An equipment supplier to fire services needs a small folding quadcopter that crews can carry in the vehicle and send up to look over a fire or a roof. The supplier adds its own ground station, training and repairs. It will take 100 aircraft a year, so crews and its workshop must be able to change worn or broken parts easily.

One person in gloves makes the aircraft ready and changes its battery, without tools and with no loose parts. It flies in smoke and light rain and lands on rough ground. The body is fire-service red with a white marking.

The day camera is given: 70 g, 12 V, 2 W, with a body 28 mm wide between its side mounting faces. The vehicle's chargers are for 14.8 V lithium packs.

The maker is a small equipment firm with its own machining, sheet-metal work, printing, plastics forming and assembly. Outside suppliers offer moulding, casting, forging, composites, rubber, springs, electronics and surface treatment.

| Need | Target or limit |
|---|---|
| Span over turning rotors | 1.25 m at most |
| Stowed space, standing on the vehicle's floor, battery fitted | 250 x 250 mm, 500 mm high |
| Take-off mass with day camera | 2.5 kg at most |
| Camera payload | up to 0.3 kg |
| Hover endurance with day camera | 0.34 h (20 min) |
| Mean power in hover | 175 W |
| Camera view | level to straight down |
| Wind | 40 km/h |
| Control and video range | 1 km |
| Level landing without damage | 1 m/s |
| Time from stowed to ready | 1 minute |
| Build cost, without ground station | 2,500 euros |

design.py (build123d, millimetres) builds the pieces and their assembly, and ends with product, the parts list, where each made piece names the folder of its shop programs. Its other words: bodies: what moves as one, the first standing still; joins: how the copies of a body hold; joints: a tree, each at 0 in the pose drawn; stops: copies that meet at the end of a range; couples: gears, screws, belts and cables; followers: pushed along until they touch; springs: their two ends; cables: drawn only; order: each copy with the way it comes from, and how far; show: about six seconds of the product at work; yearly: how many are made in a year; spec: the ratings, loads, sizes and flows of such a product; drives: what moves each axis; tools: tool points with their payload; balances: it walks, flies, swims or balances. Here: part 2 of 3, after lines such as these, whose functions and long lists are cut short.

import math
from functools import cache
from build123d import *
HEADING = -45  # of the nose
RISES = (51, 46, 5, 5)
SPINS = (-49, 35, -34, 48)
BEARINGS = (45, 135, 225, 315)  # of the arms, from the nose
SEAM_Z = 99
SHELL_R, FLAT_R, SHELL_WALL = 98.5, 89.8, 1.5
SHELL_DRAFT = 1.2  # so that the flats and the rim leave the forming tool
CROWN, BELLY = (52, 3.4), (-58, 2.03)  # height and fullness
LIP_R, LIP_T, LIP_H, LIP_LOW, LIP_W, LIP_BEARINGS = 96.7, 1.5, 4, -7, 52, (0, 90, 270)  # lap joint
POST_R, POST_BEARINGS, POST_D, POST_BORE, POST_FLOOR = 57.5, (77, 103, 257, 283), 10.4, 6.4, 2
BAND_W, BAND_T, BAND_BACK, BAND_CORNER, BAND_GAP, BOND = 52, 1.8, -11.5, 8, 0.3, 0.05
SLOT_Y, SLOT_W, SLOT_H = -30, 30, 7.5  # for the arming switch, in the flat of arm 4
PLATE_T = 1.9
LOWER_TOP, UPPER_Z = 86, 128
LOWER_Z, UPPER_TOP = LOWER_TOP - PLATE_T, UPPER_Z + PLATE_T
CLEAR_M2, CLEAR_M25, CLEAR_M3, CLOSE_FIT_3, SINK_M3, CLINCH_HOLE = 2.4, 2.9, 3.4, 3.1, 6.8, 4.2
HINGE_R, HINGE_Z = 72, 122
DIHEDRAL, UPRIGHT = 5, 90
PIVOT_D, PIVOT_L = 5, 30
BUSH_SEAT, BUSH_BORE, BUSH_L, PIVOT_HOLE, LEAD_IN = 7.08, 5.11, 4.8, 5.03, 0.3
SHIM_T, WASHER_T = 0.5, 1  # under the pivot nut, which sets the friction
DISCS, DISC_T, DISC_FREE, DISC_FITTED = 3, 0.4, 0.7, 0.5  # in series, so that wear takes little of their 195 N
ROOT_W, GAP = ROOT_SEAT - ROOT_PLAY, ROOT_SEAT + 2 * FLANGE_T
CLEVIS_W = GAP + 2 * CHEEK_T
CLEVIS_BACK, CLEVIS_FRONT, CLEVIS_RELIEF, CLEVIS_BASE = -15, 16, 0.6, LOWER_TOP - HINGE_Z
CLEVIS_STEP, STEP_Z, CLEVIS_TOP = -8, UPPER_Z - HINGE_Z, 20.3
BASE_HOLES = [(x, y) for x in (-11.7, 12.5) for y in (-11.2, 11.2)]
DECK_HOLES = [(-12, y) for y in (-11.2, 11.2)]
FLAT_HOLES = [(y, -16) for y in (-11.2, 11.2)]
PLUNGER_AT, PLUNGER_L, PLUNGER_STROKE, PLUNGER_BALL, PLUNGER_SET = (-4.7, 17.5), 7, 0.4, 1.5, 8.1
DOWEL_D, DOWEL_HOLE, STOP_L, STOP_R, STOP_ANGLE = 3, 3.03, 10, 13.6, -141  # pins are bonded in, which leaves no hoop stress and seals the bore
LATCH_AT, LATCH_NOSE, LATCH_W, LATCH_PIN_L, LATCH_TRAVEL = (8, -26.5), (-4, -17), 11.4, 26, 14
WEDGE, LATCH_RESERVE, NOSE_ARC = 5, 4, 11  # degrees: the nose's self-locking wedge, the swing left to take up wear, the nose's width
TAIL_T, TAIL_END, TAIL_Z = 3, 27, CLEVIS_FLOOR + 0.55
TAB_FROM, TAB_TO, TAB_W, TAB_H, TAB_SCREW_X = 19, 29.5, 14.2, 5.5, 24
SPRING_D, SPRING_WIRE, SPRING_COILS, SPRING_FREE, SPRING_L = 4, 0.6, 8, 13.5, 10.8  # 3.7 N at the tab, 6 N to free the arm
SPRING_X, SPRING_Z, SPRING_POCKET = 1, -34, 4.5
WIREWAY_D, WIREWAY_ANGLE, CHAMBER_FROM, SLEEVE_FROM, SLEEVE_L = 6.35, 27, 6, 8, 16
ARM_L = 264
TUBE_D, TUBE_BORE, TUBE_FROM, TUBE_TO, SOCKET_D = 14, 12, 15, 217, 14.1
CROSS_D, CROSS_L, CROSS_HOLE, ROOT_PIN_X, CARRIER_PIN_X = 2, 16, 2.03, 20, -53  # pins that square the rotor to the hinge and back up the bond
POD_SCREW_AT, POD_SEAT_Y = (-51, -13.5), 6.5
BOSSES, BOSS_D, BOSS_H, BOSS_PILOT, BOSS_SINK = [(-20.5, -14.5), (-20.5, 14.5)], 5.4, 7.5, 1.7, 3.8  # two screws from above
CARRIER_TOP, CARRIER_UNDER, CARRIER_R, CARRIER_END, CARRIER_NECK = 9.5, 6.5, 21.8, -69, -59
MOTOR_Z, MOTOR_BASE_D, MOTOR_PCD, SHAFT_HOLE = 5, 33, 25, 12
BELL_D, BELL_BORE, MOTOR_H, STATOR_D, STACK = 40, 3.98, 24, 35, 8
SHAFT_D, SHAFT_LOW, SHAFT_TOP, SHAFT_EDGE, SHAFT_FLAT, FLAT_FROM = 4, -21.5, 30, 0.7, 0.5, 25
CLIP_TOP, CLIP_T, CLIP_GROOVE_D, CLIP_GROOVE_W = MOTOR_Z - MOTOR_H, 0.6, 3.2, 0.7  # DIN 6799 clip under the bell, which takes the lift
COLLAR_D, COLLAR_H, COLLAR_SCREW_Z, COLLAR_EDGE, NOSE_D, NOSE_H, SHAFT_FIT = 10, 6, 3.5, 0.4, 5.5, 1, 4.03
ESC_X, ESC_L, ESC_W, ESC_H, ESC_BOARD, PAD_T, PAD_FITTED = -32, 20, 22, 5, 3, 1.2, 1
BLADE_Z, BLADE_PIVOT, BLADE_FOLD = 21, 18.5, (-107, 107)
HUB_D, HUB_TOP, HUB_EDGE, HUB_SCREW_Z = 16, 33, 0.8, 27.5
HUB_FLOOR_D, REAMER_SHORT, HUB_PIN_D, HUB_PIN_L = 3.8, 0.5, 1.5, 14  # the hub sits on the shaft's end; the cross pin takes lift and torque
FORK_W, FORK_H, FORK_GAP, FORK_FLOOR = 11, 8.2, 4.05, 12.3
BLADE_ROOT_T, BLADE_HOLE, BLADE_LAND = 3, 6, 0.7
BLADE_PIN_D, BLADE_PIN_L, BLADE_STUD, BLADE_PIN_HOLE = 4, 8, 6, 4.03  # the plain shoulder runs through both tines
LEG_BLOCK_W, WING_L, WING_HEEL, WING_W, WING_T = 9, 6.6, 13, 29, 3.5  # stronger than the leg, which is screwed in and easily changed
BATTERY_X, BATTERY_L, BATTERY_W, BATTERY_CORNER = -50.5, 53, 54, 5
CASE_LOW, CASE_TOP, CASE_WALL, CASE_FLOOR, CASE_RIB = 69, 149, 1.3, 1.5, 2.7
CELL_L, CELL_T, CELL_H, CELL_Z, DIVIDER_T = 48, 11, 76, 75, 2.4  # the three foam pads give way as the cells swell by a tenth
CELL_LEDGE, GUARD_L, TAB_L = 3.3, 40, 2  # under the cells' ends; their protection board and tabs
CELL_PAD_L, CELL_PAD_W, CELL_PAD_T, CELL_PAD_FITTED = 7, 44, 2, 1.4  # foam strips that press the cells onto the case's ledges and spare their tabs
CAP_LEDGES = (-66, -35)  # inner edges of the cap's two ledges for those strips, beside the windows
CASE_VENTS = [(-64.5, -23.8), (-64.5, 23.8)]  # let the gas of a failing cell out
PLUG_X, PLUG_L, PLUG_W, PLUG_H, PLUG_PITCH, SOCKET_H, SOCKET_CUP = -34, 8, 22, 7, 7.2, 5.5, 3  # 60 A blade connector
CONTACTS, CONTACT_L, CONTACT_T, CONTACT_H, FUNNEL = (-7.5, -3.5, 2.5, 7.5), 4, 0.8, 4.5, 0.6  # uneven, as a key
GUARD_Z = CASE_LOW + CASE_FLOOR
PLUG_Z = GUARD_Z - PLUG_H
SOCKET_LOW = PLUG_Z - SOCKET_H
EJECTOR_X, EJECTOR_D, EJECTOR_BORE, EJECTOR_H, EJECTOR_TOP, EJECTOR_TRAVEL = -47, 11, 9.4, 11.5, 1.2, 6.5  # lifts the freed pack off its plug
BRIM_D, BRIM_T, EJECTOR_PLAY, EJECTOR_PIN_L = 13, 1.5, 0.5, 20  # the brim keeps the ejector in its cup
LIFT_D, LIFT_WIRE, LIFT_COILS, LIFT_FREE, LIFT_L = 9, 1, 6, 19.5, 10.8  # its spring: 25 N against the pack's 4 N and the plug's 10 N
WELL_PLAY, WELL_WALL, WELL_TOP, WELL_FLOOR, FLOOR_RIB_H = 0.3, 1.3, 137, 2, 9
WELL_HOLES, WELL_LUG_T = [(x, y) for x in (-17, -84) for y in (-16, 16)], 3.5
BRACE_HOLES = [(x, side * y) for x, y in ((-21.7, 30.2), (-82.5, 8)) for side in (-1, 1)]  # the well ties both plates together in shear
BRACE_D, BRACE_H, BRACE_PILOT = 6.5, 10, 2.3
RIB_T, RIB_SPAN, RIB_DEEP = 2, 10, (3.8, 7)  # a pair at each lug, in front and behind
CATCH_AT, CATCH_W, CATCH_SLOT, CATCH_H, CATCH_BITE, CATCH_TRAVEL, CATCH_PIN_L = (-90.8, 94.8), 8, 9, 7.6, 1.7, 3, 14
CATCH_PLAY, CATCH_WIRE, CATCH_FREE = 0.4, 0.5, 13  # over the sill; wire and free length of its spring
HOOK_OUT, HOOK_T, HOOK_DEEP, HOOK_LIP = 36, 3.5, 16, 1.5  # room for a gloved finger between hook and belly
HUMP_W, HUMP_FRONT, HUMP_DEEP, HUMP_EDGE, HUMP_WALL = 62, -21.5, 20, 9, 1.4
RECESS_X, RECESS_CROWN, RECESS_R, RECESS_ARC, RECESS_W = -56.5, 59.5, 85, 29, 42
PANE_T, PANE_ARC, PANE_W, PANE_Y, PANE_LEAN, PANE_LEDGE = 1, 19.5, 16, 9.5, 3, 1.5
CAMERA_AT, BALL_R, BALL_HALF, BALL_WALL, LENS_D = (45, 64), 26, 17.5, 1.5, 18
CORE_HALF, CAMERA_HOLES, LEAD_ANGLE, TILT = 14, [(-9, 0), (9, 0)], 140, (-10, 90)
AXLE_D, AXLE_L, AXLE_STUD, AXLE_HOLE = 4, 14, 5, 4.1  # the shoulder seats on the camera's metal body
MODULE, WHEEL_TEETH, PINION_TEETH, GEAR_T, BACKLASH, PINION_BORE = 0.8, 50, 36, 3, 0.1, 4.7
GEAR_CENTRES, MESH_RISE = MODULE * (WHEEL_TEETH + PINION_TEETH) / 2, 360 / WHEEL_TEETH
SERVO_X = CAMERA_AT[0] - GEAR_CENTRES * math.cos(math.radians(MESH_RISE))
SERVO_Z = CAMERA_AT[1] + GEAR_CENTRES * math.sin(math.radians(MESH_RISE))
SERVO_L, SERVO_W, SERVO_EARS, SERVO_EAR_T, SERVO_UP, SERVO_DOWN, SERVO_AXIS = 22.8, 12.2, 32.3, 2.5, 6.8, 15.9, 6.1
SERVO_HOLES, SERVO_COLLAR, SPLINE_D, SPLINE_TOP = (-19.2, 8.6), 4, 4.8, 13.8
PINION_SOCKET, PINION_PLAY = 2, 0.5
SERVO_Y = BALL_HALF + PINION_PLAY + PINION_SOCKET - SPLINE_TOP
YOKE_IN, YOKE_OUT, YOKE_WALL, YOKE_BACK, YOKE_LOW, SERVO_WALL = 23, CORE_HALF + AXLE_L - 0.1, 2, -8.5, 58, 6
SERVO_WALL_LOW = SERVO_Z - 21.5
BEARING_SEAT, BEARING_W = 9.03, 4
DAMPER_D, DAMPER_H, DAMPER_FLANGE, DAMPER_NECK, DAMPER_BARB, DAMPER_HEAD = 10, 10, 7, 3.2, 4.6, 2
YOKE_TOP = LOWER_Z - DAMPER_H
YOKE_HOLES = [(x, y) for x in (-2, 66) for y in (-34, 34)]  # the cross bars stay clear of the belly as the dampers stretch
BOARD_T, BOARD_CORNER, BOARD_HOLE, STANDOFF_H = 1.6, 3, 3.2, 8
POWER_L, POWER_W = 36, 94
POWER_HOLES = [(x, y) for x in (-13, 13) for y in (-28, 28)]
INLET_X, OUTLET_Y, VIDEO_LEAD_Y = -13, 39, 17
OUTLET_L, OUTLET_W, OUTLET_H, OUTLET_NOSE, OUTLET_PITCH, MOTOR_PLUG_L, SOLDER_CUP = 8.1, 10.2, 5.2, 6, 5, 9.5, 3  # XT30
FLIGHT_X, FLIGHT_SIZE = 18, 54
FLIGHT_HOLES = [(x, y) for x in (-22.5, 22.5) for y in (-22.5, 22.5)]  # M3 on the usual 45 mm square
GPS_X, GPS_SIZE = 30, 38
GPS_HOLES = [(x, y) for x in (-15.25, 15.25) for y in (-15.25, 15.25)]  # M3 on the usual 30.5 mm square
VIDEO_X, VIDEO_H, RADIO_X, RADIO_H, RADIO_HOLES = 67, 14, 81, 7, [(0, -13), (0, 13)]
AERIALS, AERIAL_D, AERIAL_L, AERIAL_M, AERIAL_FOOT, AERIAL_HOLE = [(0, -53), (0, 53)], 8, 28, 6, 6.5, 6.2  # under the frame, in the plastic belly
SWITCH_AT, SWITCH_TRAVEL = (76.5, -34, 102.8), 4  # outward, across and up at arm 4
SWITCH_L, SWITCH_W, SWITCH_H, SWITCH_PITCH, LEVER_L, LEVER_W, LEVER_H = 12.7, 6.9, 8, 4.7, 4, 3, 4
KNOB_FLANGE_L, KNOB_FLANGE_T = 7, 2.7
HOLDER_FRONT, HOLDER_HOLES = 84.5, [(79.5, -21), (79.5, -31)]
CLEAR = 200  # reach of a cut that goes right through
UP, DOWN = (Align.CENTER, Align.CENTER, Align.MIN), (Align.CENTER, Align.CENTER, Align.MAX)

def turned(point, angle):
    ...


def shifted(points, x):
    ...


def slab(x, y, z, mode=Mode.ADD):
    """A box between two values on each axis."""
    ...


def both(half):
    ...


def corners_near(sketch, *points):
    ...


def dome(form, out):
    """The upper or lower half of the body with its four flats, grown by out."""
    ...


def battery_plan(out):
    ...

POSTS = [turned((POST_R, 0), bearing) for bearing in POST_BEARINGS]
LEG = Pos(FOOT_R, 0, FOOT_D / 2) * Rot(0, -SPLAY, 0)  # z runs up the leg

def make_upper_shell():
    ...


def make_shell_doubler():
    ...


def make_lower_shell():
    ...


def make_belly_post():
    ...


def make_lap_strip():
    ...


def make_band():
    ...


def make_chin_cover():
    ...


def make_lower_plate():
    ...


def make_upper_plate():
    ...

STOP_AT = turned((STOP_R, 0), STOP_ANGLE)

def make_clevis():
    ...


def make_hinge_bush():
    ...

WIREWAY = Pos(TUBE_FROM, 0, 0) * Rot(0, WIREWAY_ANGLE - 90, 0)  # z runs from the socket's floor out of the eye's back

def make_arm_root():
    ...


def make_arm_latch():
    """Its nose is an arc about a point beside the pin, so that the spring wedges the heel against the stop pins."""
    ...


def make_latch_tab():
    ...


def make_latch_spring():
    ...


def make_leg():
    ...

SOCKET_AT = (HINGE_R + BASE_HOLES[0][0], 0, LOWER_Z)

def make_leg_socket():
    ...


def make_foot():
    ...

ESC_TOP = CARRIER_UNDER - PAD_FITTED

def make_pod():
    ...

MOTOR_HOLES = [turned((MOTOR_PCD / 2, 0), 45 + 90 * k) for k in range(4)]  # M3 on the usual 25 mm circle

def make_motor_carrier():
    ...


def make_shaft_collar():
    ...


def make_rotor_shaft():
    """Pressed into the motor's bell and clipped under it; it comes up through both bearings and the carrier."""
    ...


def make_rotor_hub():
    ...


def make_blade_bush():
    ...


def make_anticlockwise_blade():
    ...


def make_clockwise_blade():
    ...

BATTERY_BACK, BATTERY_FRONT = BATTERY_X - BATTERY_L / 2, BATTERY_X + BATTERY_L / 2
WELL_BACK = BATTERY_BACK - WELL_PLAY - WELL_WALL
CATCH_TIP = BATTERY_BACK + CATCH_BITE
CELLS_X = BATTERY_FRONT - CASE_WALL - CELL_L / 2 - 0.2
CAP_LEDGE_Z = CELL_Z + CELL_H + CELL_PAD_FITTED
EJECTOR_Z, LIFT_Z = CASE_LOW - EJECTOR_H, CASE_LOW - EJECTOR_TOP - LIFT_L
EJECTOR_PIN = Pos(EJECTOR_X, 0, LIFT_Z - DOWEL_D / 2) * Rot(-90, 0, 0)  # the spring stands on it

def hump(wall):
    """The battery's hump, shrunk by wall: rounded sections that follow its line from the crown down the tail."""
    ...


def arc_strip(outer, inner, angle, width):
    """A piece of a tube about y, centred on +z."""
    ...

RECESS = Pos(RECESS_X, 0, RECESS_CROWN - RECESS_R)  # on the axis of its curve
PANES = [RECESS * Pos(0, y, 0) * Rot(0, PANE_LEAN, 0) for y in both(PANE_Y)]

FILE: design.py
def make_battery_cap():
    seat, ledge = RECESS_R - PANE_T - BOND, math.degrees(PANE_LEDGE / RECESS_R)
    with BuildPart() as inside:
        extrude(Pos(0, 0, CASE_TOP - SEAM_Z) * battery_plan(0), CLEAR)  # collar that meets the case
        extrude(battery_plan(-CASE_WALL), CLEAR, mode=Mode.SUBTRACT)
        with BuildSketch(Plane.XY.offset(CAP_LEDGE_Z - SEAM_Z)):  # ledges that hold the cells down
            add(battery_plan(-CASE_WALL / 2))
            with Locations((sum(CAP_LEDGES) / 2, 0)):
                Rectangle(CAP_LEDGES[1] - CAP_LEDGES[0], CLEAR, mode=Mode.SUBTRACT)
        extrude(amount=HUMP_DEEP)
        add(RECESS * arc_strip(RECESS_R + 1, seat - HUMP_WALL, RECESS_ARC + 3, RECESS_W + 4))
        add(hump(HUMP_WALL / 3), mode=Mode.INTERSECT)
    with BuildPart() as cap:
        add(hump(0))
        add(hump(HUMP_WALL), mode=Mode.SUBTRACT)
        add(dome(CROWN, 0.3), mode=Mode.SUBTRACT)
        slab(both(CLEAR), both(CLEAR), (-CLEAR, LIP_H), Mode.SUBTRACT)
        with BuildSketch():
            with Locations((HUMP_FRONT - CLEAR / 2, 0)):
                RectangleRounded(CLEAR, HUMP_W + 1, HUMP_EDGE + 1)
        extrude(amount=CLEAR, mode=Mode.INTERSECT)
        add(inside.part)
        add(RECESS * arc_strip(RECESS_R + 5, RECESS_R, RECESS_ARC, RECESS_W), mode=Mode.SUBTRACT)
        with Locations(*PANES):
            add(arc_strip(RECESS_R + 5, seat, PANE_ARC + 0.3, PANE_W + 0.4), mode=Mode.SUBTRACT)
            add(arc_strip(RECESS_R, RECESS_R - 5, PANE_ARC - 2 * ledge, PANE_W - 2 * PANE_LEDGE), mode=Mode.SUBTRACT)
    return cap.part


def make_battery_window():
    with BuildPart() as window:
        add(arc_strip(RECESS_R, RECESS_R - PANE_T, PANE_ARC, PANE_W))
    return window.part


def make_battery_case():
    sill = CATCH_AT[1] - CATCH_H / 2 - CATCH_PLAY
    with BuildPart() as case:
        extrude(Pos(0, 0, CASE_LOW) * battery_plan(0), CASE_TOP - CASE_LOW)
        chamfer(case.edges().group_by(Axis.Z)[0], 1)
        extrude(Pos(0, 0, CASE_LOW + CASE_FLOOR) * battery_plan(-CASE_WALL), CLEAR, mode=Mode.SUBTRACT)
        slab((BATTERY_BACK + CASE_WALL, BATTERY_BACK + CASE_RIB + 0.4), both(CATCH_W), (CASE_LOW + CASE_FLOOR, CASE_TOP))
        with BuildSketch(Plane.XY.offset(CASE_LOW + CASE_FLOOR)):  # ledges that carry the cells
            add(battery_plan(-CASE_WALL / 2))
            with Locations((CELLS_X, 0)):
                Rectangle(CELL_L - 2 * CELL_LEDGE, CLEAR, mode=Mode.SUBTRACT)
        extrude(amount=CELL_Z - CASE_LOW - CASE_FLOOR)
        with BuildSketch(Plane.XY.offset(CASE_LOW)):
            with Locations(*CASE_VENTS):
                SlotOverall(10, 3)
        extrude(amount=CASE_FLOOR, mode=Mode.SUBTRACT)
        with BuildSketch(Plane.XZ):  # pocket for the catch
            Polygon((BATTERY_BACK, sill), (CATCH_TIP + 0.2, sill), (CATCH_TIP + 0.2, sill + 3), (BATTERY_BACK, sill + CATCH_H), align=None)
        extrude(amount=CATCH_SLOT / 2, both=True, mode=Mode.SUBTRACT)
        with Locations((PLUG_X, 0, CASE_LOW)):
            Box(PLUG_L + 0.2, PLUG_W + 0.2, 2 * CASE_FLOOR, mode=Mode.SUBTRACT)
    return case.part


def make_battery_well():
    out, floor, (px, pz) = WELL_PLAY + WELL_WALL, CASE_LOW - WELL_FLOOR, CATCH_AT
    with BuildPart() as well:
        extrude(Pos(0, 0, floor) * battery_plan(out), WELL_TOP - floor)
        extrude(Pos(0, 0, CASE_LOW) * battery_plan(WELL_PLAY), CLEAR, mode=Mode.SUBTRACT)
        with BuildSketch(Plane.XZ):  # cut back to clear the belly
            Polygon((-CLEAR, floor - 1), (BATTERY_X - 8, floor - 1), (BATTERY_X - 8, CASE_LOW + 1), (WELL_BACK - 1, LOWER_Z - 6), (-CLEAR, LOWER_Z - 6), align=None)
            with Locations((BATTERY_X, 106)):
                RegularPolygon(13, 4)
        extrude(amount=CLEAR, both=True, mode=Mode.SUBTRACT)
        with BuildSketch(Plane.YZ.offset(BATTERY_X)):
            with Locations((0, 110)):
                RegularPolygon(9, 4)
        extrude(amount=CLEAR, mode=Mode.SUBTRACT)
        with BuildSketch(Plane.XY.offset(LOWER_TOP)):  # lugs on the lower plate
            for x, y in WELL_HOLES:
                with Locations((x + math.copysign(3, BATTERY_X - x), y)):
                    RectangleRounded(14, RIB_SPAN + RIB_T, 2)
            add(battery_plan(WELL_PLAY + WELL_WALL / 2), mode=Mode.SUBTRACT)
            with Locations(*WELL_HOLES):
                Circle(CLEAR_M3 / 2, mode=Mode.SUBTRACT)
        extrude(amount=WELL_LUG_T)
        for x, y in WELL_HOLES:
            wall, side = (WELL_BACK, -1) if x < BATTERY_X else (BATTERY_FRONT + out, 1)
            for middle in (y + half for half in both(RIB_SPAN / 2)):
                slab((wall - side * WELL_WALL / 2, wall + side * RIB_DEEP[side < 0]), (middle - RIB_T / 2, middle + RIB_T / 2), (LOWER_TOP, UPPER_Z))
        with BuildSketch(Plane.XY.offset(UPPER_Z)):  # bosses under the upper plate
            for x, y in BRACE_HOLES:
                SlotArc(Edge.make_line((x, y), ((3 * x + BATTERY_X) / 4, 3 * y / 4)), BRACE_D)
            add(battery_plan(WELL_PLAY + WELL_WALL / 2), mode=Mode.SUBTRACT)
            with Locations(*BRACE_HOLES):
                Circle(BRACE_PILOT / 2, mode=Mode.SUBTRACT)
        extrude(amount=-BRACE_H)
        with Locations((PLUG_X, 0, floor)):  # holder of the socket
            Box(PLUG_L + 4.2, PLUG_W + 4.2, floor - SOCKET_LOW + 1.5, align=DOWN)
        with Locations((EJECTOR_X, 0, floor)):  # cup of the ejector
            Cylinder((BRIM_D + EJECTOR_PLAY) / 2 + WELL_WALL, floor - EJECTOR_PIN.position.Z, align=DOWN)
        with Locations(*[(EJECTOR_X + x, 0, floor) for x in both(BRIM_D / 2 + RIB_T / 2)]):  # ribs that take its spring's force to the side walls
            Box(RIB_T, BATTERY_W + 2 * out, FLOOR_RIB_H, align=DOWN)
        with Locations(EJECTOR_PIN):
            Cylinder(DOWEL_D, EJECTOR_PIN_L)
            Cylinder(DOWEL_HOLE / 2, EJECTOR_PIN_L, mode=Mode.SUBTRACT)
        with Locations((EJECTOR_X, 0, EJECTOR_Z + BRIM_T + EJECTOR_TRAVEL)):
            Cylinder((BRIM_D + EJECTOR_PLAY) / 2, 2 * EJECTOR_H, align=DOWN, mode=Mode.SUBTRACT)
            Cylinder((EJECTOR_D + EJECTOR_PLAY) / 2, EJECTOR_H, align=UP, mode=Mode.SUBTRACT)
        for play, low in ((0.8, PLUG_Z - 1), (0.1, SOCKET_LOW)):  # room for the plug; seat of the socket
            with Locations((PLUG_X, 0, low)):
                Box(PLUG_L + 2 * play, PLUG_W + 2 * play, CASE_LOW - low, align=UP, mode=Mode.SUBTRACT)
        slab((PLUG_X, PLUG_X + PLUG_L), both(PLUG_PITCH), (SOCKET_LOW, CASE_LOW), Mode.SUBTRACT)  # for the solder cups and leads
        slab((px - DOWEL_D, WELL_BACK), both(CATCH_PIN_L / 2), (pz - CATCH_H / 2 - 2, pz + CATCH_H / 2 + 2.5))  # guide of the catch
        slab((-CLEAR, BATTERY_X), both(CATCH_W / 2 + 0.3), (pz - CATCH_H / 2 - 0.25, pz + CATCH_H / 2 + 0.55), Mode.SUBTRACT)
        with Locations((px, 0, pz)):
            Cylinder(DOWEL_HOLE / 2, CLEAR, rotation=(90, 0, 0), mode=Mode.SUBTRACT)
    return well.part


def make_battery_catch():
    """A sprung bolt with a ramp on its nose and a hook for the finger; x from its pin."""
    tip, half, back = CATCH_TIP - CATCH_AT[0], CATCH_H / 2, -HOOK_OUT - HOOK_T
    with BuildPart() as catch:
        with BuildSketch(Plane.XZ) as side:
            hook = [(back, half), (back, -HOOK_DEEP), (HOOK_LIP - HOOK_OUT, -HOOK_DEEP), (HOOK_LIP - HOOK_OUT, 2 - HOOK_DEEP), (-HOOK_OUT, 4 - HOOK_DEEP), (-HOOK_OUT, -half)]
            Polygon((tip, -half), (tip, 1 - half), (tip - 2.4, half), *hook, align=None)
            fillet(corners_near(side, *hook[:3]), 1.2)
            fillet(corners_near(side, hook[-1]), 2)
            with Locations((CATCH_TRAVEL / 2, 0)):
                RectangleRounded(DOWEL_D + CATCH_TRAVEL, DOWEL_D + 0.6, 0.5, mode=Mode.SUBTRACT)
        extrude(amount=CATCH_W / 2, both=True)
        slab((-DOWEL_D / 2, DOWEL_D / 2 + SPRING_L), both(SPRING_POCKET / 2), (-SPRING_POCKET / 2, half), Mode.SUBTRACT)
    return catch.part


def make_catch_spring():
    return ring(SPRING_D, SPRING_D - 2 * CATCH_WIRE, SPRING_L)


def make_ejector():
    with BuildPart() as thimble:
        Cylinder(BRIM_D / 2, BRIM_T, align=UP)
        Cylinder(EJECTOR_D / 2, EJECTOR_H, align=UP)
        chamfer(thimble.edges().group_by(Axis.Z)[-1], LEAD_IN)
        Cylinder(EJECTOR_BORE / 2, EJECTOR_H - EJECTOR_TOP, align=UP, mode=Mode.SUBTRACT)
    return thimble.part


def make_ejector_spring():
    return ring(LIFT_D, LIFT_D - 2 * LIFT_WIRE, LIFT_L)


# ---------------------------------------------------------------- camera

def make_camera_yoke():
    x, z = CAMERA_AT
    front, ear = YOKE_HOLES[-1][0] + DAMPER_D / 2, SERVO_Y + SERVO_EAR_T
    with BuildPart() as yoke:
        with BuildSketch(Plane.XZ):
            Polygon((YOKE_BACK, YOKE_LOW), (x + 4, YOKE_LOW), (front, YOKE_TOP - 3), (front, YOKE_TOP), (YOKE_BACK, YOKE_TOP), align=None)
        extrude(amount=YOKE_IN + YOKE_WALL, both=True)
        with Locations((x, 0, z)):
            Cylinder(7.5, 2 * YOKE_OUT, rotation=(90, 0, 0))
        with BuildSketch(Plane.XY.offset(YOKE_TOP)):
            with Locations(*[(hx, 0) for hx, _ in YOKE_HOLES[::2]]):
                SlotCenterToCenter(2 * YOKE_HOLES[-1][1], DAMPER_D, rotation=90)
            with Locations(*YOKE_HOLES):
                Circle(DAMPER_NECK / 2, mode=Mode.SUBTRACT)
        extrude(amount=-YOKE_WALL)
        slab((YOKE_BACK + YOKE_WALL, CLEAR), both(YOKE_IN), (0, CLEAR), Mode.SUBTRACT)
        with BuildSketch(Plane.XZ.offset(-ear)):  # wall for the servo, open to the front
            Polygon((YOKE_BACK, YOKE_LOW), (SERVO_X - 8, SERVO_WALL_LOW), (SERVO_X + 5, SERVO_WALL_LOW), (SERVO_X + 5, SERVO_Z + 11.5),
                    (SERVO_X - 8, SERVO_Z + 11.5), (YOKE_BACK, YOKE_TOP), align=None)
            with Locations((SERVO_X + 4, SERVO_Z + SERVO_AXIS - SERVO_L / 2)):
                Rectangle(SERVO_W + 8.4, SERVO_L + 0.5, mode=Mode.SUBTRACT)
            with Locations(*[(SERVO_X, SERVO_Z + along) for along in SERVO_HOLES]):
                Circle(1.6 / 2, mode=Mode.SUBTRACT)
        extrude(amount=-SERVO_WALL)
        with Locations((SERVO_X, YOKE_IN, SERVO_Z)):
            Cylinder(3, 3 * YOKE_WALL, rotation=(90, 0, 0), mode=Mode.SUBTRACT)  # for the pinion's screw and its driver
        with Locations(*[Pos(x, side * YOKE_OUT, z) * Rot(-90 * side, 0, 0) for side in both(1)]):
            CounterBoreHole(7.6 / 2, BEARING_SEAT / 2, BEARING_W, YOKE_OUT - YOKE_IN)  # seat of a 684 bearing
    return yoke.part


def make_camera_half():
    with BuildPart() as half:
        Sphere(BALL_R)
        slab(both(CLEAR), both(CLEAR), (0, BALL_HALF), Mode.INTERSECT)
        with BuildPart(mode=Mode.SUBTRACT):
            Sphere(BALL_R - BALL_WALL)
            slab(both(CLEAR), both(CLEAR), (-1, BALL_HALF - BALL_WALL), Mode.INTERSECT)
        with BuildSketch(Plane.XY.offset(CORE_HALF)):
            SlotCenterToCenter(2 * CAMERA_HOLES[1][0], 8)
        extrude(amount=BALL_HALF - BALL_WALL - CORE_HALF)
        Hole(AXLE_HOLE / 2)
        with Locations(*CAMERA_HOLES):
            Hole(CLEAR_M2 / 2)
        for angle, d in ((0, LENS_D + 0.6), (LEAD_ANGLE, 5), (-LEAD_ANGLE, 5)):  # lens, lead and drain
            with Locations(Rot(0, 0, angle) * Rot(0, 90, 0) * Pos(0, 0, CORE_HALF + 2)):
                Cylinder(d / 2, BALL_R, align=UP, mode=Mode.SUBTRACT)
    return half.part


def gear_outline(teeth):
    pitch = MODULE * teeth / 2
    base, foot, tip = pitch * math.cos(math.radians(20)), pitch - 1.25 * MODULE, pitch + MODULE

    def half_tooth(r):
        roll = math.acos(min(base / r, 1))
        return math.degrees((math.pi * MODULE / 2 - BACKLASH) / (2 * pitch) + math.tan(math.radians(20)) - math.radians(20) - math.tan(roll) + roll)

    with BuildSketch() as outline:
        with BuildLine():
            for k in range(teeth):
                at = 360 * k / teeth
                rise, fall = [[turned((r, 0), at + side * half_tooth(r)) for r in (foot, pitch, tip)] for side in both(1)]
                ThreePointArc(*rise)
                Line(rise[-1], fall[-1])
                ThreePointArc(*fall[::-1])
                Line(fall[0], turned((foot, 0), at + 360 / teeth - half_tooth(foot)))
        make_face()
    return outline.sketch


def make_tilt_wheel():
    with BuildPart() as wheel:
        extrude(gear_outline(WHEEL_TEETH), GEAR_T)
        Hole(AXLE_HOLE / 2)
        with Locations(*CAMERA_HOLES):
            Hole(CLEAR_M2 / 2)
    return wheel.part


def make_tilt_pinion():
    with BuildPart() as pinion:
        extrude(gear_outline(PINION_TEETH), GEAR_T)
        Hole(CLEAR_M2 / 2)
        Cylinder(PINION_BORE / 2, PINION_SOCKET, align=UP, mode=Mode.SUBTRACT)  # the servo's 21-tooth spline cuts its own seat
    return pinion.part


# ---------------------------------------------------------------- switch and boards

def make_switch_holder():
    x, y, z = SWITCH_AT
    with BuildPart() as holder:
        slab((x - 1.5, HOLDER_FRONT - 1), (SLOT_Y - 5, SLOT_Y + 13), (LOWER_TOP, z))
        slab((x - 1.5, HOLDER_FRONT), (SLOT_Y - SLOT_W / 2 + 1, SLOT_Y + SLOT_W / 2 - 0.5), (z - 5.5, z + 5.5))
        with Locations((x, y, z)):
            Box(CLEAR, SWITCH_L + 0.2, SWITCH_W + 0.2, align=(Align.MIN, Align.CENTER, Align.CENTER), mode=Mode.SUBTRACT)
            Box(10, 11.4, 3, mode=Mode.SUBTRACT)  # for its terminals
        with Locations(*[(hx, hy, LOWER_TOP) for hx, hy in HOLDER_HOLES]):
            Cylinder(1.7 / 2, 7, align=UP, mode=Mode.SUBTRACT)
    return holder.part


def make_switch_knob():
    with BuildPart() as knob:
        Box(12, 6.2, 13, align=UP)
        fillet(knob.edges().filter_by(Axis.Y).group_by(Axis.Z)[-1], 2.5)
        Box(KNOB_FLANGE_L, SLOT_H + 3, KNOB_FLANGE_T, align=UP)  # behind the shells, which keep the knob on
        Box(LEVER_L + 0.3, LEVER_W + 0.3, LEVER_H - 0.5, align=UP, mode=Mode.SUBTRACT)
    return knob.part


def bare_board(length, width, holes):
    with BuildPart() as board:
        with BuildSketch():
            RectangleRounded(length, width, BOARD_CORNER)
            with Locations(*holes):
                Circle(BOARD_HOLE / 2, mode=Mode.SUBTRACT)
        extrude(amount=BOARD_T)
    return board.part


def make_power_board():
    with BuildPart() as board:
        add(bare_board(POWER_L, POWER_W, POWER_HOLES))
        with Locations(*[(INLET_X, y) for y in both(PLUG_PITCH / 2)]):
            Hole(3 / 2)  # for the battery leads
        with GridLocations(POWER_L - 2 * OUTLET_L, 2 * OUTLET_Y, 2, 2):
            with GridLocations(0, OUTLET_PITCH, 1, 2):
                Hole(1.9 / 2)  # for the outlets' pins
    return board.part


def make_flight_board():
    return bare_board(FLIGHT_SIZE, FLIGHT_SIZE, FLIGHT_HOLES)


# ---------------------------------------------------------------- bought units

def ring(outside, bore, height):
    with BuildPart() as part:
        Cylinder(outside / 2, height, align=UP)
        Hole(bore / 2)
    return part.part


def make_arm_tube():
    with BuildPart() as tube:
        add(ring(TUBE_D, TUBE_BORE, TUBE_TO - TUBE_FROM))
        with Locations(*[(0, 0, x - TUBE_FROM) for x in (ROOT_PIN_X, ARM_L + CARRIER_PIN_X)]):
            Cylinder(CROSS_HOLE / 2, 2 * TUBE_D, rotation=(90, 0, 0), mode=Mode.SUBTRACT)
    return tube.part


BEARING_TUBE_L = MOTOR_H - 3.5


def make_motor_base():
    with BuildPart() as base:
        with BuildSketch():
            Circle(MOTOR_BASE_D / 2)
            with Locations(*[turned((MOTOR_BASE_D / 2, 0), angle) for angle in (0, 90, 270)]):
                Circle(5.5, mode=Mode.SUBTRACT)
            with Locations(*MOTOR_HOLES):
                Circle(3 / 2, mode=Mode.SUBTRACT)
        extrude(amount=-4)
        Cylinder(6.5, BEARING_TUBE_L, align=DOWN)
        with Locations(Pos(0, 0, 0), Pos(0, 0, -BEARING_TUBE_L) * Rot(180, 0, 0)):
            CounterBoreHole(3.8, 9 / 2, 4)
    return base.part


def make_motor_windings():
    with BuildPart() as stator:
        with Locations((0, 0, -13)):
            Cylinder(STATOR_D / 2, STACK)
            Cylinder(STATOR_D / 2 - 1.5, STACK + 5)
            Cylinder(6.5, MOTOR_H, mode=Mode.SUBTRACT)
            with PolarLocations(STATOR_D * 0.42, 12):
                Box(STATOR_D * 0.3, 1.4, MOTOR_H, mode=Mode.SUBTRACT)
    return stator.part


def make_motor_bell():
    with BuildPart() as bell:
        with BuildSketch(Plane.XY.offset(-MOTOR_H)):
            Circle(BELL_D / 2)
            with PolarLocations(12, 6):
                Circle(3.8, mode=Mode.SUBTRACT)
        extrude(amount=2)
        with Locations((0, 0, 2 - MOTOR_H)):
            add(ring(BELL_D, STATOR_D + 0.6, MOTOR_H - 7.5))
            Cylinder(2.75, MOTOR_H - 2 - BEARING_TUBE_L, align=UP)
        Hole(BELL_BORE / 2)
    return bell.part


def make_speed_controller():
    with BuildPart() as controller:
        with Locations((0, 0, -ESC_BOARD)):
            Box(ESC_L, ESC_W, BOARD_T, align=UP)
        with GridLocations(8, 6.5, 2, 3):
            Box(6, 5, ESC_BOARD - BOARD_T, align=DOWN)  # transistors, against the pad
        with Locations((3, 0, -ESC_BOARD)):
            Box(9, 14, ESC_H - ESC_BOARD, align=DOWN)
    return controller.part


def block(length, width, height, edge=0.0):
    with BuildPart() as part:
        Box(length, width, height, align=UP)
        if edge:
            fillet(part.edges().filter_by(Axis.Z), edge)
    return part.part


def make_cell():
    with BuildPart() as cell:
        add(block(CELL_L, CELL_T, CELL_H, 4))
        with GridLocations(24, 0, 2, 1):
            Box(10, 1, TAB_L, align=DOWN)
    return cell.part


def contact_plan(length, thickness):
    with BuildSketch() as plan:
        with Locations(*[(0, y) for y in CONTACTS]):
            Rectangle(length, thickness)
    return plan.sketch


def make_battery_plug():
    """Its slots are long and funnelled, so that they find the blades wherever the pack stands in the well."""
    length, thickness = CONTACT_L + 1, CONTACT_T + 0.1
    with BuildPart() as plug:
        Box(PLUG_L, PLUG_W, PLUG_H, align=UP)
        chamfer(plug.edges().group_by(Axis.Z)[0], 0.5)
        extrude(contact_plan(length, thickness), CONTACT_H + 0.5, mode=Mode.SUBTRACT)
        extrude(contact_plan(length + 2 * FUNNEL, thickness + 2 * FUNNEL), FUNNEL, taper=45, mode=Mode.SUBTRACT)
    return plug.part


def make_battery_socket():
    with BuildPart() as socket:
        Box(PLUG_L, PLUG_W, SOCKET_H, align=DOWN)
        extrude(contact_plan(CONTACT_L, CONTACT_T), CONTACT_H - 1)
        extrude(Pos(0, 0, CONTACT_H - 1) * contact_plan(CONTACT_L, CONTACT_T), 1, taper=15)
        with Locations(*[(PLUG_L / 2, y, -SOCKET_H / 2) for y in both(PLUG_PITCH / 2)]):
            Cylinder(4.2 / 2, 2 * SOCKET_CUP, rotation=(0, 90, 0))
    return socket.part


def make_motor_outlet():
    """A lying XT30 socket; x from the board's edge, z from its top."""
    with BuildPart() as outlet:
        slab((-OUTLET_L / 2, 0), both(OUTLET_W / 2), (0, OUTLET_H))
        with GridLocations(0, OUTLET_PITCH, 1, 2):
            with Locations((-OUTLET_L * 0.7, 0, 0)):
                Box(OUTLET_L * 0.8, 1.7, OUTLET_H * 0.65, align=UP)  # its legs
            with Locations((-OUTLET_L, 0, 0)):
                Cylinder(1.5 / 2, BOARD_T + 1, align=DOWN)
        add(outlet_nose(0))
    return outlet.part


def outlet_nose(play):
    with BuildPart() as nose:
        with BuildSketch(Plane((0, 0, OUTLET_H / 2), x_dir=(0, 1, 0), z_dir=(1, 0, 0))) as section:
            Rectangle(OUTLET_W - 1.8 + 2 * play, OUTLET_H - 1.6 + 2 * play)
            chamfer(section.vertices().group_by(Axis.X)[0], 1)  # key
            with GridLocations(OUTLET_PITCH, 0, 2, 1):
                Circle(2 / 2, mode=Mode.SUBTRACT)
        extrude(amount=OUTLET_NOSE + 2 * play)
    return nose.part


def make_motor_plug():
    with BuildPart() as plug:
        slab((0, MOTOR_PLUG_L), both(OUTLET_W / 2), (0, OUTLET_H))
        with Locations(*[(MOTOR_PLUG_L, y, OUTLET_H / 2) for y in both(OUTLET_PITCH / 2)]):
            Cylinder(1.4, 2 * SOLDER_CUP, rotation=(0, 90, 0))
        add(outlet_nose(0.1), mode=Mode.SUBTRACT)
    return plug.part


def make_camera_core():
    with BuildPart() as core:
        slab((-16, 12), both(15), both(CORE_HALF))
        chamfer(core.edges().filter_by(Axis.Z), 4.9)
        with Locations(Rot(0, 90, 0)):
            Cylinder(LENS_D / 2, BALL_R - 2, align=UP)
            with Locations((0, 0, BALL_R - 2)):
                Cone(4, LENS_D / 2 - 1.5, 1.5, align=DOWN, mode=Mode.SUBTRACT)
        for side in both(1):
            for (x, y), d in (((0, 0), 3), *[(hole, 2) for hole in CAMERA_HOLES]):
                with Locations((x, y, side * CORE_HALF)):
                    Cylinder(d / 2, 11, mode=Mode.SUBTRACT)
    return core.part


def make_servo_case():
    middle = SERVO_AXIS - SERVO_L / 2
    with BuildPart() as case:
        with Locations((middle, 0, -SERVO_DOWN)):
            add(block(SERVO_L, SERVO_W, SERVO_UP + SERVO_DOWN, 0.6))
        with Locations((middle, 0, 0)):
            add(block(SERVO_EARS, SERVO_W, SERVO_EAR_T, 1))
        with Locations(*[(x, 0) for x in SERVO_HOLES]):
            Hole(2 / 2)
        with Locations((0, 0, SERVO_UP)):
            Cylinder(5.8, SERVO_COLLAR, align=UP)
        with Locations((0, 0, SERVO_UP + 2)):
            Cylinder(SPLINE_D / 2 + 0.05, 3, align=UP, mode=Mode.SUBTRACT)
    return case.part


def make_servo_output():
    with BuildPart() as output:
        with Locations((0, 0, SPLINE_TOP)):
            Cylinder(SPLINE_D / 2, SPLINE_TOP - SERVO_UP - 2, align=DOWN)
            Hole(2 / 2, 4.5)
    return output.part


def make_switch_body():
    with BuildPart() as switch:
        Box(SWITCH_L - 0.4, SWITCH_W - 0.4, SWITCH_H, align=UP)
        slab(both(SWITCH_L / 2), both(SWITCH_W / 2), (0.8, SWITCH_H))  # steel frame
        with Locations((0, 0, SWITCH_H)):
            Box(LEVER_L + SWITCH_TRAVEL + 0.2, LEVER_W + 0.2, 2, mode=Mode.SUBTRACT)
        with Locations(*[(k * SWITCH_PITCH, 0, -1.2) for k in (-1, 0, 1)]):
            Box(1.2, 0.4, 4)
    return switch.part


def make_switch_lever():
    with BuildPart() as lever:
        with Locations((-SWITCH_TRAVEL / 2, 0, SWITCH_H - 0.95)):
            Box(LEVER_L, LEVER_W, LEVER_H + 0.95, align=UP)
    return lever.part

def make_receiver():
    with BuildPart() as receiver:
        add(bare_board(GPS_SIZE, GPS_SIZE, GPS_HOLES))
        with Locations((0, 0, BOARD_T)):
            add(block(24, 24, 4, 3))  # ceramic patch
        Box(16, 12, 2.5, align=DOWN)
    return receiver.part


def radio(length, height):
    with BuildPart() as unit:
        add(block(length, 36, height, 2))
        with Locations(*RADIO_HOLES):
            Cylinder(2.5 / 2, 5.5, align=UP, mode=Mode.SUBTRACT)
    return unit.part


def make_aerial():
    with BuildPart() as aerial:
        Cylinder(AERIAL_D / 2, AERIAL_L, align=DOWN)
        fillet(aerial.edges().group_by(Axis.Z)[0], 3)
        Cylinder(AERIAL_M / 2, AERIAL_FOOT, align=UP)
    return aerial.part


def damper(wall, hung):
    """A hollow ball with a barbed neck at each end: the upper for a frame plate, the lower for what hangs from it."""
    with BuildPart() as ball:
        with Locations((0, 0, DAMPER_H / 2)):
            Sphere(DAMPER_D / 2)
        for end, grip in ((Pos(0, 0, DAMPER_H), PLATE_T), (Rot(180, 0, 0), hung)):
            with Locations(end):
                Cylinder(DAMPER_FLANGE / 2, 2, align=DOWN)
                Cylinder(DAMPER_NECK / 2, grip, align=UP)
                with Locations((0, 0, grip)):
                    Cone(DAMPER_BARB / 2, DAMPER_NECK / 2 - 0.3, DAMPER_HEAD, align=UP)
        with Locations((0, 0, DAMPER_H / 2)):
            Sphere(DAMPER_D / 2 - wall, mode=Mode.SUBTRACT)
        Hole(1.4 / 2)
    return ball.part


def make_plunger_body():
    with BuildPart() as body:
        Cylinder(3 / 2, PLUNGER_L, align=DOWN)
        Cylinder(PLUNGER_BALL / 2 + 0.03, 0.6 * PLUNGER_L, align=DOWN, mode=Mode.SUBTRACT)
        with Locations((0, 0, -PLUNGER_L)):
            Box(4, 0.4, 1, mode=Mode.SUBTRACT)
    return body.part


def make_plunger_ball():
    with BuildPart() as ball:
        with Locations((0, 0, PLUNGER_STROKE - PLUNGER_BALL / 2)):
            Sphere(PLUNGER_BALL / 2)
    return ball.part


def make_disc_spring():
    high = DISC_FREE / 2
    with BuildPart() as disc:
        with BuildSketch(Plane.XZ):
            Polygon((5, -high), (5, DISC_T - high), (2.6, high), (2.6, high - DISC_T), align=None)
        revolve(axis=Axis.Z)
    return disc.part


# ---------------------------------------------------------------- fasteners
# Screws in metal, set screws, plungers and legs go in with medium thread lock; pivots and blades have nylon-insert nuts.
# Liquid thread lock cracks ASA: the flat, belly, well, pod, tab, wheel and camera screws and the camera's axles have a dry nylon patch instead.

def key_socket(z, across_flats, depth):
    with Locations((0, 0, z - depth)):
        add(Solid.extrude(Face(Wire.make_polygon([turned((across_flats / math.sqrt(3), 0), 60 * k) for k in range(6)])), (0, 0, depth)), mode=Mode.SUBTRACT)


def button_screw(d, length):
    r, high = 0.95 * d, 0.55 * d
    with BuildPart() as screw:
        with BuildSketch(Plane.XZ):
            with BuildLine():
                Polyline((0.4 * r, high), (0, high), (0, -length), (d / 2, -length), (d / 2, 0), (r, 0), (r, 0.15 * high))
                RadiusArc((r, 0.15 * high), (0.4 * r, high), -1.1 * r)
            make_face()
        revolve(axis=Axis.Z)
        key_socket(high, {2.5: 1.5, 3: 2}[d], 0.65 * high)
    return screw.part


def cap_screw(d, length, head, key):
    with BuildPart() as screw:
        Cylinder(head / 2, d, align=UP)
        chamfer(screw.edges().group_by(Axis.Z)[-1], 0.08 * d)
        Cylinder(d / 2, length, align=DOWN)
        key_socket(d, key, 0.55 * d)
    return screw.part


def pan_screw(d, length, head, high):
    with BuildPart() as screw:
        Cylinder(head / 2, high, align=UP)
        fillet(screw.edges().group_by(Axis.Z)[-1], 0.55 * high)
        Cylinder(d / 2, length, align=DOWN)
        with Locations(Pos(0, 0, high), Pos(0, 0, high) * Rot(0, 0, 90)):
            Box(head / 2, 0.5, high, mode=Mode.SUBTRACT)
    return screw.part


def sunk_screw(length):
    with BuildPart() as screw:
        Cone(3 / 2, 6.72 / 2, 1.86, align=DOWN)
        Cylinder(3 / 2, length, align=DOWN)
        key_socket(0, 2, 1.1)
    return screw.part


def sunk_tapping_screw(d, length, head):
    with BuildPart() as screw:
        Cone(d / 2, head / 2, (head - d) / 2, align=DOWN)
        Cylinder(d / 2, length, align=DOWN)
        with Locations(Rot(0, 0, 0), Rot(0, 0, 90)):
            Box(head / 2, 0.5, d / 2, mode=Mode.SUBTRACT)
    return screw.part


def set_screw(length):
    with BuildPart() as screw:
        Cylinder(3 / 2, length, align=DOWN)
        chamfer(screw.edges().group_by(Axis.Z)[0], 0.35)
        key_socket(0, 1.5, 1.2)
    return screw.part


def shoulder_screw(d, length, thread, stud, head, high, key):
    with BuildPart() as screw:
        Cylinder(d / 2, length, align=UP)
        Cylinder(thread / 2, stud, align=DOWN)
        with Locations((0, 0, length)):
            Cylinder(head / 2, high, align=UP)
        chamfer(screw.edges().group_by(Axis.Z)[-1], 0.3)
        key_socket(length + high, key, high / 2)
    return screw.part


def lock_nut(d, across_flats, high):
    with BuildPart() as nut:
        with BuildSketch():
            RegularPolygon(across_flats / 2, 6, major_radius=False)
        extrude(amount=0.8 * d)
        Cylinder(0.47 * across_flats, high, align=UP)
        Hole(d / 2)
    return nut.part


def clinch_nut():
    with BuildPart() as nut:
        Cylinder(6.3 / 2, 1.5, align=UP)
        Cylinder(CLINCH_HOLE / 2, 0.9, align=DOWN)
        Hole(3 / 2)
    return nut.part


def thin_nut(d, across_flats, high):
    with BuildPart() as nut:
        with BuildSketch():
            RegularPolygon(across_flats / 2, 6, major_radius=False)
        extrude(amount=high)
        Hole(d / 2)
    return nut.part


def dowel(length, d=DOWEL_D):
    with BuildPart() as pin:
        Cylinder(d / 2, length, align=UP)
        chamfer(pin.edges().filter_by(GeomType.CIRCLE), 0.1 * d)
    return pin.part


def e_clip():
    with BuildPart() as clip:
        add(ring(7, CLIP_GROOVE_D, CLIP_T))
        slab((0, CLEAR), both(2.7 / 2), (0, CLIP_T), Mode.SUBTRACT)
    return clip.part


def spring_pin(d, length):
    with BuildPart() as pin:
        Cylinder(d / 2, length, align=UP)
        chamfer(pin.edges().filter_by(GeomType.CIRCLE), 0.2)
        Hole(0.3 * d)
        slab((0, d), both(0.09), (0, length), Mode.SUBTRACT)
    return pin.part


# ---------------------------------------------------------------- where everything stands

FLIP = Rot(180, 0, 0)
BODY = Rot(0, 0, HEADING)  # x toward the nose, z from the floor
SEAM = BODY * Pos(0, 0, SEAM_Z)
STATIONS = [BODY * Rot(0, 0, bearing) for bearing in BEARINGS]
HINGES = [station * Pos(HINGE_R, 0, HINGE_Z) for station in STATIONS]
ARMS = [hinge * Rot(0, -rise, 0) for hinge, rise in zip(HINGES, RISES)]
SWINGS = [0 if rise == DIHEDRAL else LATCH_RESERVE for rise in RISES]  # the latch of a raised arm swings on until its tail meets the floor
LATCH_PIN = Pos(LATCH_AT[0], 0, LATCH_AT[1])
LATCHES = [hinge * LATCH_PIN * Rot(0, swing, 0) * LATCH_PIN.inverse() for hinge, swing in zip(HINGES, SWINGS)]
PODS = [arm * Pos(ARM_L, 0, 0) for arm in ARMS]
ROTORS = [pod * Rot(0, 0, spin) for pod, spin in zip(PODS, SPINS)]
BLADES = [rotor * Rot(0, 0, turn) * Pos(BLADE_PIVOT, 0, BLADE_Z) for rotor in ROTORS for turn in (0, 180)]
CAMERA = BODY * Pos(CAMERA_AT[0], 0, CAMERA_AT[1]) * Rot(-90, 0, 0)  # z along the tilt axis
SERVO = BODY * Pos(SERVO_X, SERVO_Y, SERVO_Z) * Rot(-90, 0, 0) * Rot(0, 0, -90)
SWITCH = STATIONS[3] * Pos(*SWITCH_AT) * Rot(0, 90, 0) * Rot(0, 0, 90)  # z outward, x along the slot
CATCH = BODY * Pos(CATCH_AT[0], 0, CATCH_AT[1])
POWER_Z, FLIGHT_Z, GPS_Z = LOWER_Z + STANDOFF_H, UPPER_Z - DAMPER_H, UPPER_Z + STANDOFF_H


def sideways(x, y, z):
    """A place whose z axis points away from the middle plane."""
    return Pos(x, y, z) * Rot(-90 if y > 0 else 90, 0, 0)


def on_body(holes, z, turn=Rot(0, 0, 0)):
    return [BODY * Pos(x, y, z) * turn for x, y in holes]


def each(frames, *places):
    return [frame * place for frame in frames for place in places]


PLUNGERS = each(HINGES, *[sideways(PLUNGER_AT[0], y, PLUNGER_AT[1]) * FLIP for y in both(PLUNGER_SET)])
CORNERS = [(1, 1), (-1, 1), (-1, -1), (1, -1)]  # the side of each arm: fore or aft, left or right
OUTLETS = [BODY * Pos(fore * POWER_L / 2, left * OUTLET_Y, POWER_Z + BOARD_T) * Rot(0, 0, 90 - 90 * fore) for fore, left in CORNERS]
MOTORS = each(PODS, Pos(0, 0, MOTOR_Z))
FLAT_SEAT = FLAT_R - (HINGE_Z + FLAT_HOLES[0][1] - SEAM_Z - 1) * math.tan(math.radians(SHELL_DRAFT))
PIVOT_END, DISCS_FROM = PIVOT_L - CLEVIS_W / 2, CLEVIS_W / 2 + SHIM_T
DISCS_TO = DISCS_FROM + DISCS * DISC_FITTED
place = {
    "Upper shell": [SEAM], "Lower shell": [SEAM], "Band": [SEAM], "Chin cover": [SEAM], "Shell doubler": [SEAM],
    "Belly post": [SEAM * Rot(0, 0, bearing) for bearing in POST_BEARINGS], "Lap strip": [SEAM * Rot(0, 0, bearing) for bearing in LIP_BEARINGS],
    "Flat screw": each(HINGES, *[Pos(FLAT_SEAT - HINGE_R, y, z) * Rot(0, 90, 0) for y, z in FLAT_HOLES]),
    "Belly screw": on_body(POSTS, LOWER_Z - POST_FLOOR, FLIP),
    "Lower plate": [BODY * Pos(0, 0, LOWER_Z)], "Upper plate": [BODY * Pos(0, 0, UPPER_Z)],
    "Clinch nut": on_body(POSTS, LOWER_TOP) + on_body(WELL_HOLES, LOWER_Z, FLIP),
    "Standoff": on_body(POWER_HOLES, LOWER_Z) + on_body(shifted(GPS_HOLES, GPS_X), UPPER_Z),
    "Clevis": HINGES,
    "Clevis screw": each(HINGES, *[Pos(x, y, CLEVIS_BASE - PLATE_T) * FLIP for x, y in BASE_HOLES[2:]]),
    "Socket screw": each(HINGES, *[Pos(x, y, CLEVIS_BASE - PLATE_T - WING_T) * FLIP for x, y in BASE_HOLES[:2]]),
    "Deck screw": each(HINGES, *[Pos(x, y, STEP_Z + PLATE_T) for x, y in DECK_HOLES]),
    "Hinge bush": each(HINGES, *[sideways(0, y, 0) for y in both(GAP / 2)]),
    "Pivot screw": each(HINGES, sideways(0, PIVOT_END, 0) * FLIP),
    "Pivot washer": each(HINGES, sideways(0, CLEVIS_W / 2, 0)),
    "Disc spring": each(HINGES, *[sideways(0, DISCS_FROM + DISC_FITTED * (k + 0.5), 0) * Rot(180 * k, 0, 0) for k in range(DISCS)]),
    "Nut washer": each(HINGES, sideways(0, DISCS_TO, 0)),
    "Pivot nut": each(HINGES, sideways(0, DISCS_TO + WASHER_T, 0)),
    "Stop pin": each(HINGES, *[sideways(STOP_AT[0], y, STOP_AT[1]) for y in both(CLEVIS_W / 2 - STOP_L)]),
    "Plunger body": PLUNGERS, "Plunger ball": PLUNGERS,
    "Arm latch": LATCHES,
    "Latch pin": each(HINGES, sideways(LATCH_AT[0], LATCH_PIN_L / 2, LATCH_AT[1]) * FLIP),
    "Latch spring": each(HINGES, Pos(SPRING_X, 0, SPRING_Z)),
    "Latch tab": each(LATCHES, Pos(0, 0, TAIL_Z)),
    "Tab screw": each(LATCHES, Pos(TAB_SCREW_X, 0, TAIL_Z + TAB_H)),
    "Leg socket": each(STATIONS, Pos(*SOCKET_AT)), "Leg": each(STATIONS, LEG), "Foot": each(STATIONS, LEG),
    "Arm root": ARMS, "Arm tube": each(ARMS, Pos(TUBE_FROM, 0, 0) * Rot(0, 90, 0)),
    "Tube pin": each(ARMS, *[sideways(x, CROSS_L / 2, 0) * FLIP for x in (ROOT_PIN_X, ARM_L + CARRIER_PIN_X)]),
    "Wire sleeve": each(ARMS, WIREWAY * Pos(0, 0, SLEEVE_FROM)),
    "Motor carrier": PODS, "Pod": PODS,
    "Pod screw": each(PODS, *[sideways(POD_SCREW_AT[0], y, POD_SCREW_AT[1]) for y in both(POD_SEAT_Y)]),
    "Boss screw": each(PODS, *[Pos(x, y, CARRIER_TOP) for x, y in BOSSES]),
    "Thermal pad": each(PODS, Pos(ESC_X, 0, CARRIER_UNDER - PAD_T)),
    "Speed controller": each(PODS, Pos(ESC_X, 0, ESC_TOP)),
    "Motor base": MOTORS, "Motor windings": MOTORS,
    "Motor bearing": each(MOTORS, Pos(0, 0, -4), Pos(0, 0, -BEARING_TUBE_L)),
    "Motor bell": each(ROTORS, Pos(0, 0, MOTOR_Z)),
    "Motor screw": each(PODS, *[Pos(x, y, CARRIER_TOP) for x, y in MOTOR_HOLES]),
    "Shaft collar": each(ROTORS, Pos(0, 0, MOTOR_Z)),
    "Collar screw": each(ROTORS, sideways(0, SHAFT_D / 2 + 3, MOTOR_Z + COLLAR_SCREW_Z)),
    "Rotor shaft": ROTORS, "Shaft clip": each(ROTORS, Pos(0, 0, CLIP_TOP - CLIP_GROOVE_W)), "Rotor hub": ROTORS,
    "Hub pin": each(ROTORS, sideways(0, HUB_PIN_L / 2, BLADE_Z) * FLIP),
    "Hub screw": each(ROTORS, sideways(0, SHAFT_D / 2 - SHAFT_FLAT + 6, HUB_SCREW_Z)),
    "Clockwise blade": BLADES[0:2] + BLADES[4:6], "Anticlockwise blade": BLADES[2:4] + BLADES[6:8],
    "Blade bush": each(BLADES, Pos(0, 0, -BLADE_ROOT_T / 2), Pos(0, 0, BLADE_ROOT_T / 2) * FLIP),
    "Blade screw": each(BLADES, Pos(0, 0, FORK_H / 2 - BLADE_PIN_L)),
    "Blade nut": each(BLADES, Pos(0, 0, -FORK_H / 2) * FLIP),
    "Battery well": [BODY], "Well screw": on_body(WELL_HOLES, LOWER_TOP + WELL_LUG_T), "Brace screw": on_body(BRACE_HOLES, UPPER_TOP),
    "Battery socket": [BODY * Pos(PLUG_X, 0, PLUG_Z)], "Battery plug": [BODY * Pos(PLUG_X, 0, PLUG_Z)],
    "Battery catch": [CATCH], "Catch pin": [CATCH * sideways(0, CATCH_PIN_L / 2, 0) * FLIP],
    "Catch spring": [CATCH * Pos(DOWEL_D / 2, 0, 0) * Rot(0, 90, 0)],
    "Ejector": [BODY * Pos(EJECTOR_X, 0, EJECTOR_Z)], "Ejector spring": [BODY * Pos(EJECTOR_X, 0, LIFT_Z)],
    "Ejector pin": [BODY * EJECTOR_PIN * Pos(0, 0, -EJECTOR_PIN_L / 2)],
    "Battery case": [BODY], "Battery cap": [SEAM], "Battery window": each([SEAM], *PANES),
    "Protection board": [BODY * Pos(CELLS_X, 0, GUARD_Z)],
    "Cell": on_body([(CELLS_X, (k - 1.5) * (CELL_T + DIVIDER_T)) for k in range(4)], CELL_Z),
    "Cell divider": on_body([(CELLS_X, (k - 1) * (CELL_T + DIVIDER_T)) for k in range(3)], CELL_Z),
    "Cell pad": on_body([(CELLS_X + x, 0) for x in both((CELL_L - CELL_PAD_L) / 2)], CAP_LEDGE_Z - CELL_PAD_T),
    "Camera damper": on_body(YOKE_HOLES, YOKE_TOP), "Board damper": on_body(shifted(FLIGHT_HOLES, FLIGHT_X), FLIGHT_Z),
    "Camera yoke": [BODY], "Camera core": [CAMERA], "Camera half": [CAMERA, CAMERA * FLIP],
    "Camera bearing": each([CAMERA, CAMERA * FLIP], Pos(0, 0, YOKE_OUT - BEARING_W)),
    "Camera axle": each([CAMERA, CAMERA * FLIP], Pos(0, 0, CORE_HALF)),
    "Wheel screw": each([CAMERA], *[Pos(x, y, BALL_HALF + GEAR_T) for x, y in CAMERA_HOLES]),
    "Camera screw": each([CAMERA * FLIP], *[Pos(x, y, BALL_HALF) for x, y in CAMERA_HOLES]),
    "Tilt wheel": [CAMERA * Pos(0, 0, BALL_HALF)],
    "Tilt pinion": [SERVO * Pos(0, 0, SPLINE_TOP - PINION_SOCKET) * Rot(0, 0, 180 / PINION_TEETH + MESH_RISE)],
    "Servo case": [SERVO], "Servo output": [SERVO],
    "Servo screw": [SERVO * Pos(x, 0, 0) * FLIP for x in SERVO_HOLES],
    "Pinion screw": [SERVO * Pos(0, 0, SPLINE_TOP - PINION_SOCKET + GEAR_T)],
    "Power board": [BODY * Pos(0, 0, POWER_Z)], "Flight board": [BODY * Pos(FLIGHT_X, 0, FLIGHT_Z) * FLIP],
    "Motor outlet": OUTLETS, "Motor plug": OUTLETS,
    "Board screw": on_body(POWER_HOLES, POWER_Z + BOARD_T) + on_body(shifted(GPS_HOLES, GPS_X), GPS_Z + BOARD_T),
    "Satellite receiver": [BODY * Pos(GPS_X, 0, GPS_Z)],
    "Data radio": [BODY * Pos(RADIO_X, 0, LOWER_TOP)], "Video transmitter": [BODY * Pos(VIDEO_X, 0, UPPER_Z) * FLIP],
    "Radio screw": on_body(shifted(RADIO_HOLES, RADIO_X), LOWER_Z, FLIP) + on_body(shifted(RADIO_HOLES, VIDEO_X), UPPER_TOP),
    "Data aerial": on_body(AERIALS[:1], LOWER_Z), "Video aerial": on_body(AERIALS[1:], LOWER_Z), "Aerial nut": on_body(AERIALS, LOWER_TOP),
    "Switch holder": [STATIONS[3]], "Holder screw": [STATIONS[3] * Pos(x, y, LOWER_Z) * FLIP for x, y in HOLDER_HOLES],
    "Switch body": [SWITCH], "Switch lever": [SWITCH], "Switch knob": [SWITCH * Pos(-SWITCH_TRAVEL / 2, 0, SWITCH_H + 0.5)],
}


def copies(name, piece):
    return [at * piece for at in place[name]]


if __name__ == "__main__":
    assembly = Compound(children=[
        *copies("Upper shell", make_upper_shell()),  # Upper shell
        *copies("Lower shell", make_lower_shell()),  # Lower shell
        *copies("Band", make_band()),  # Band
        *copies("Chin cover", make_chin_cover()),  # Chin cover
        *copies("Shell doubler", make_shell_doubler()),  # Shell doubler
        *copies("Belly post", make_belly_post()),  # Belly post
        *copies("Lap strip", make_lap_strip()),  # Lap strip
        *copies("Flat screw", pan_screw(2, 6, 4, 1.6)),  # Flat screw
        *copies("Belly screw", button_screw(3, 6)),  # Belly screw
        *copies("Lower plate", make_lower_plate()),  # Lower plate
        *copies("Upper plate", make_upper_plate()),  # Upper plate
        *copies("Clinch nut", clinch_nut()),  # Clinch nut
        *copies("Standoff", ring(CLINCH_HOLE, 3, STANDOFF_H)),  # Standoff
        *copies("Clevis", make_clevis()),  # Clevis
        *copies("Clevis screw", button_screw(2.5, 8)),  # Clevis screw
        *copies("Socket screw", button_screw(2.5, 10)),  # Socket screw
        *copies("Deck screw", button_screw(2.5, 6)),  # Deck screw
        *copies("Hinge bush", make_hinge_bush()),  # Hinge bush
        *copies("Pivot screw", shoulder_screw(PIVOT_D, PIVOT_L, 4, 8, 9, 4, 2.5)),  # Pivot screw
        *copies("Pivot washer", ring(10, 5.1, SHIM_T)),  # Pivot washer
        *copies("Disc spring", make_disc_spring()),  # Disc spring
        *copies("Nut washer", ring(10, 5.3, WASHER_T)),  # Nut washer
        *copies("Pivot nut", lock_nut(4, 7, 5)),  # Pivot nut
        *copies("Stop pin", dowel(STOP_L)),  # Stop pin
        *copies("Plunger body", make_plunger_body()),  # Plunger body
        *copies("Plunger ball", make_plunger_ball()),  # Plunger ball
        *copies("Arm latch", make_arm_latch()),  # Arm latch
        *copies("Latch pin", dowel(LATCH_PIN_L)),  # Latch pin
        *copies("Latch spring", make_latch_spring()),  # Latch spring
        *copies("Latch tab", make_latch_tab()),  # Latch tab
        *copies("Tab screw", cap_screw(2.5, 5, 4.5, 2)),  # Tab screw
        *copies("Leg socket", make_leg_socket()),  # Leg socket
        *copies("Leg", make_leg()),  # Leg
        *copies("Foot", make_foot()),  # Foot
        *copies("Arm root", make_arm_root()),  # Arm root
        *copies("Arm tube", make_arm_tube()),  # Arm tube
        *copies("Tube pin", dowel(CROSS_L, CROSS_D)),  # Tube pin
        *copies("Wire sleeve", ring(6.2, 5.2, SLEEVE_L)),  # Wire sleeve
        *copies("Motor carrier", make_motor_carrier()),  # Motor carrier
        *copies("Pod", make_pod()),  # Pod
        *copies("Pod screw", button_screw(2.5, 6)),  # Pod screw
        *copies("Boss screw", sunk_tapping_screw(2.2, 9.5, BOSS_SINK)),  # Boss screw
        *copies("Thermal pad", block(ESC_L - 4, ESC_W - 3, PAD_T)),  # Thermal pad
        *copies("Speed controller", make_speed_controller()),  # Speed controller
        *copies("Motor base", make_motor_base()),  # Motor base
        *copies("Motor windings", make_motor_windings()),  # Motor windings
        *copies("Motor bearing", ring(9, 4, 4)),  # Motor bearing
        *copies("Motor bell", make_motor_bell()),  # Motor bell
        *copies("Motor screw", sunk_screw(8)),  # Motor screw
        *copies("Shaft collar", make_shaft_collar()),  # Shaft collar
        *copies("Collar screw", set_screw(3)),  # Collar screw
        *copies("Rotor shaft", make_rotor_shaft()),  # Rotor shaft
        *copies("Shaft clip", e_clip()),  # Shaft clip
        *copies("Rotor hub", make_rotor_hub()),  # Rotor hub
        *copies("Hub pin", spring_pin(HUB_PIN_D, HUB_PIN_L)),  # Hub pin
        *copies("Hub screw", set_screw(6)),  # Hub screw
        *copies("Clockwise blade", make_clockwise_blade()),  # Clockwise blade
        *copies("Anticlockwise blade", make_anticlockwise_blade()),  # Anticlockwise blade
        *copies("Blade bush", make_blade_bush()),  # Blade bush
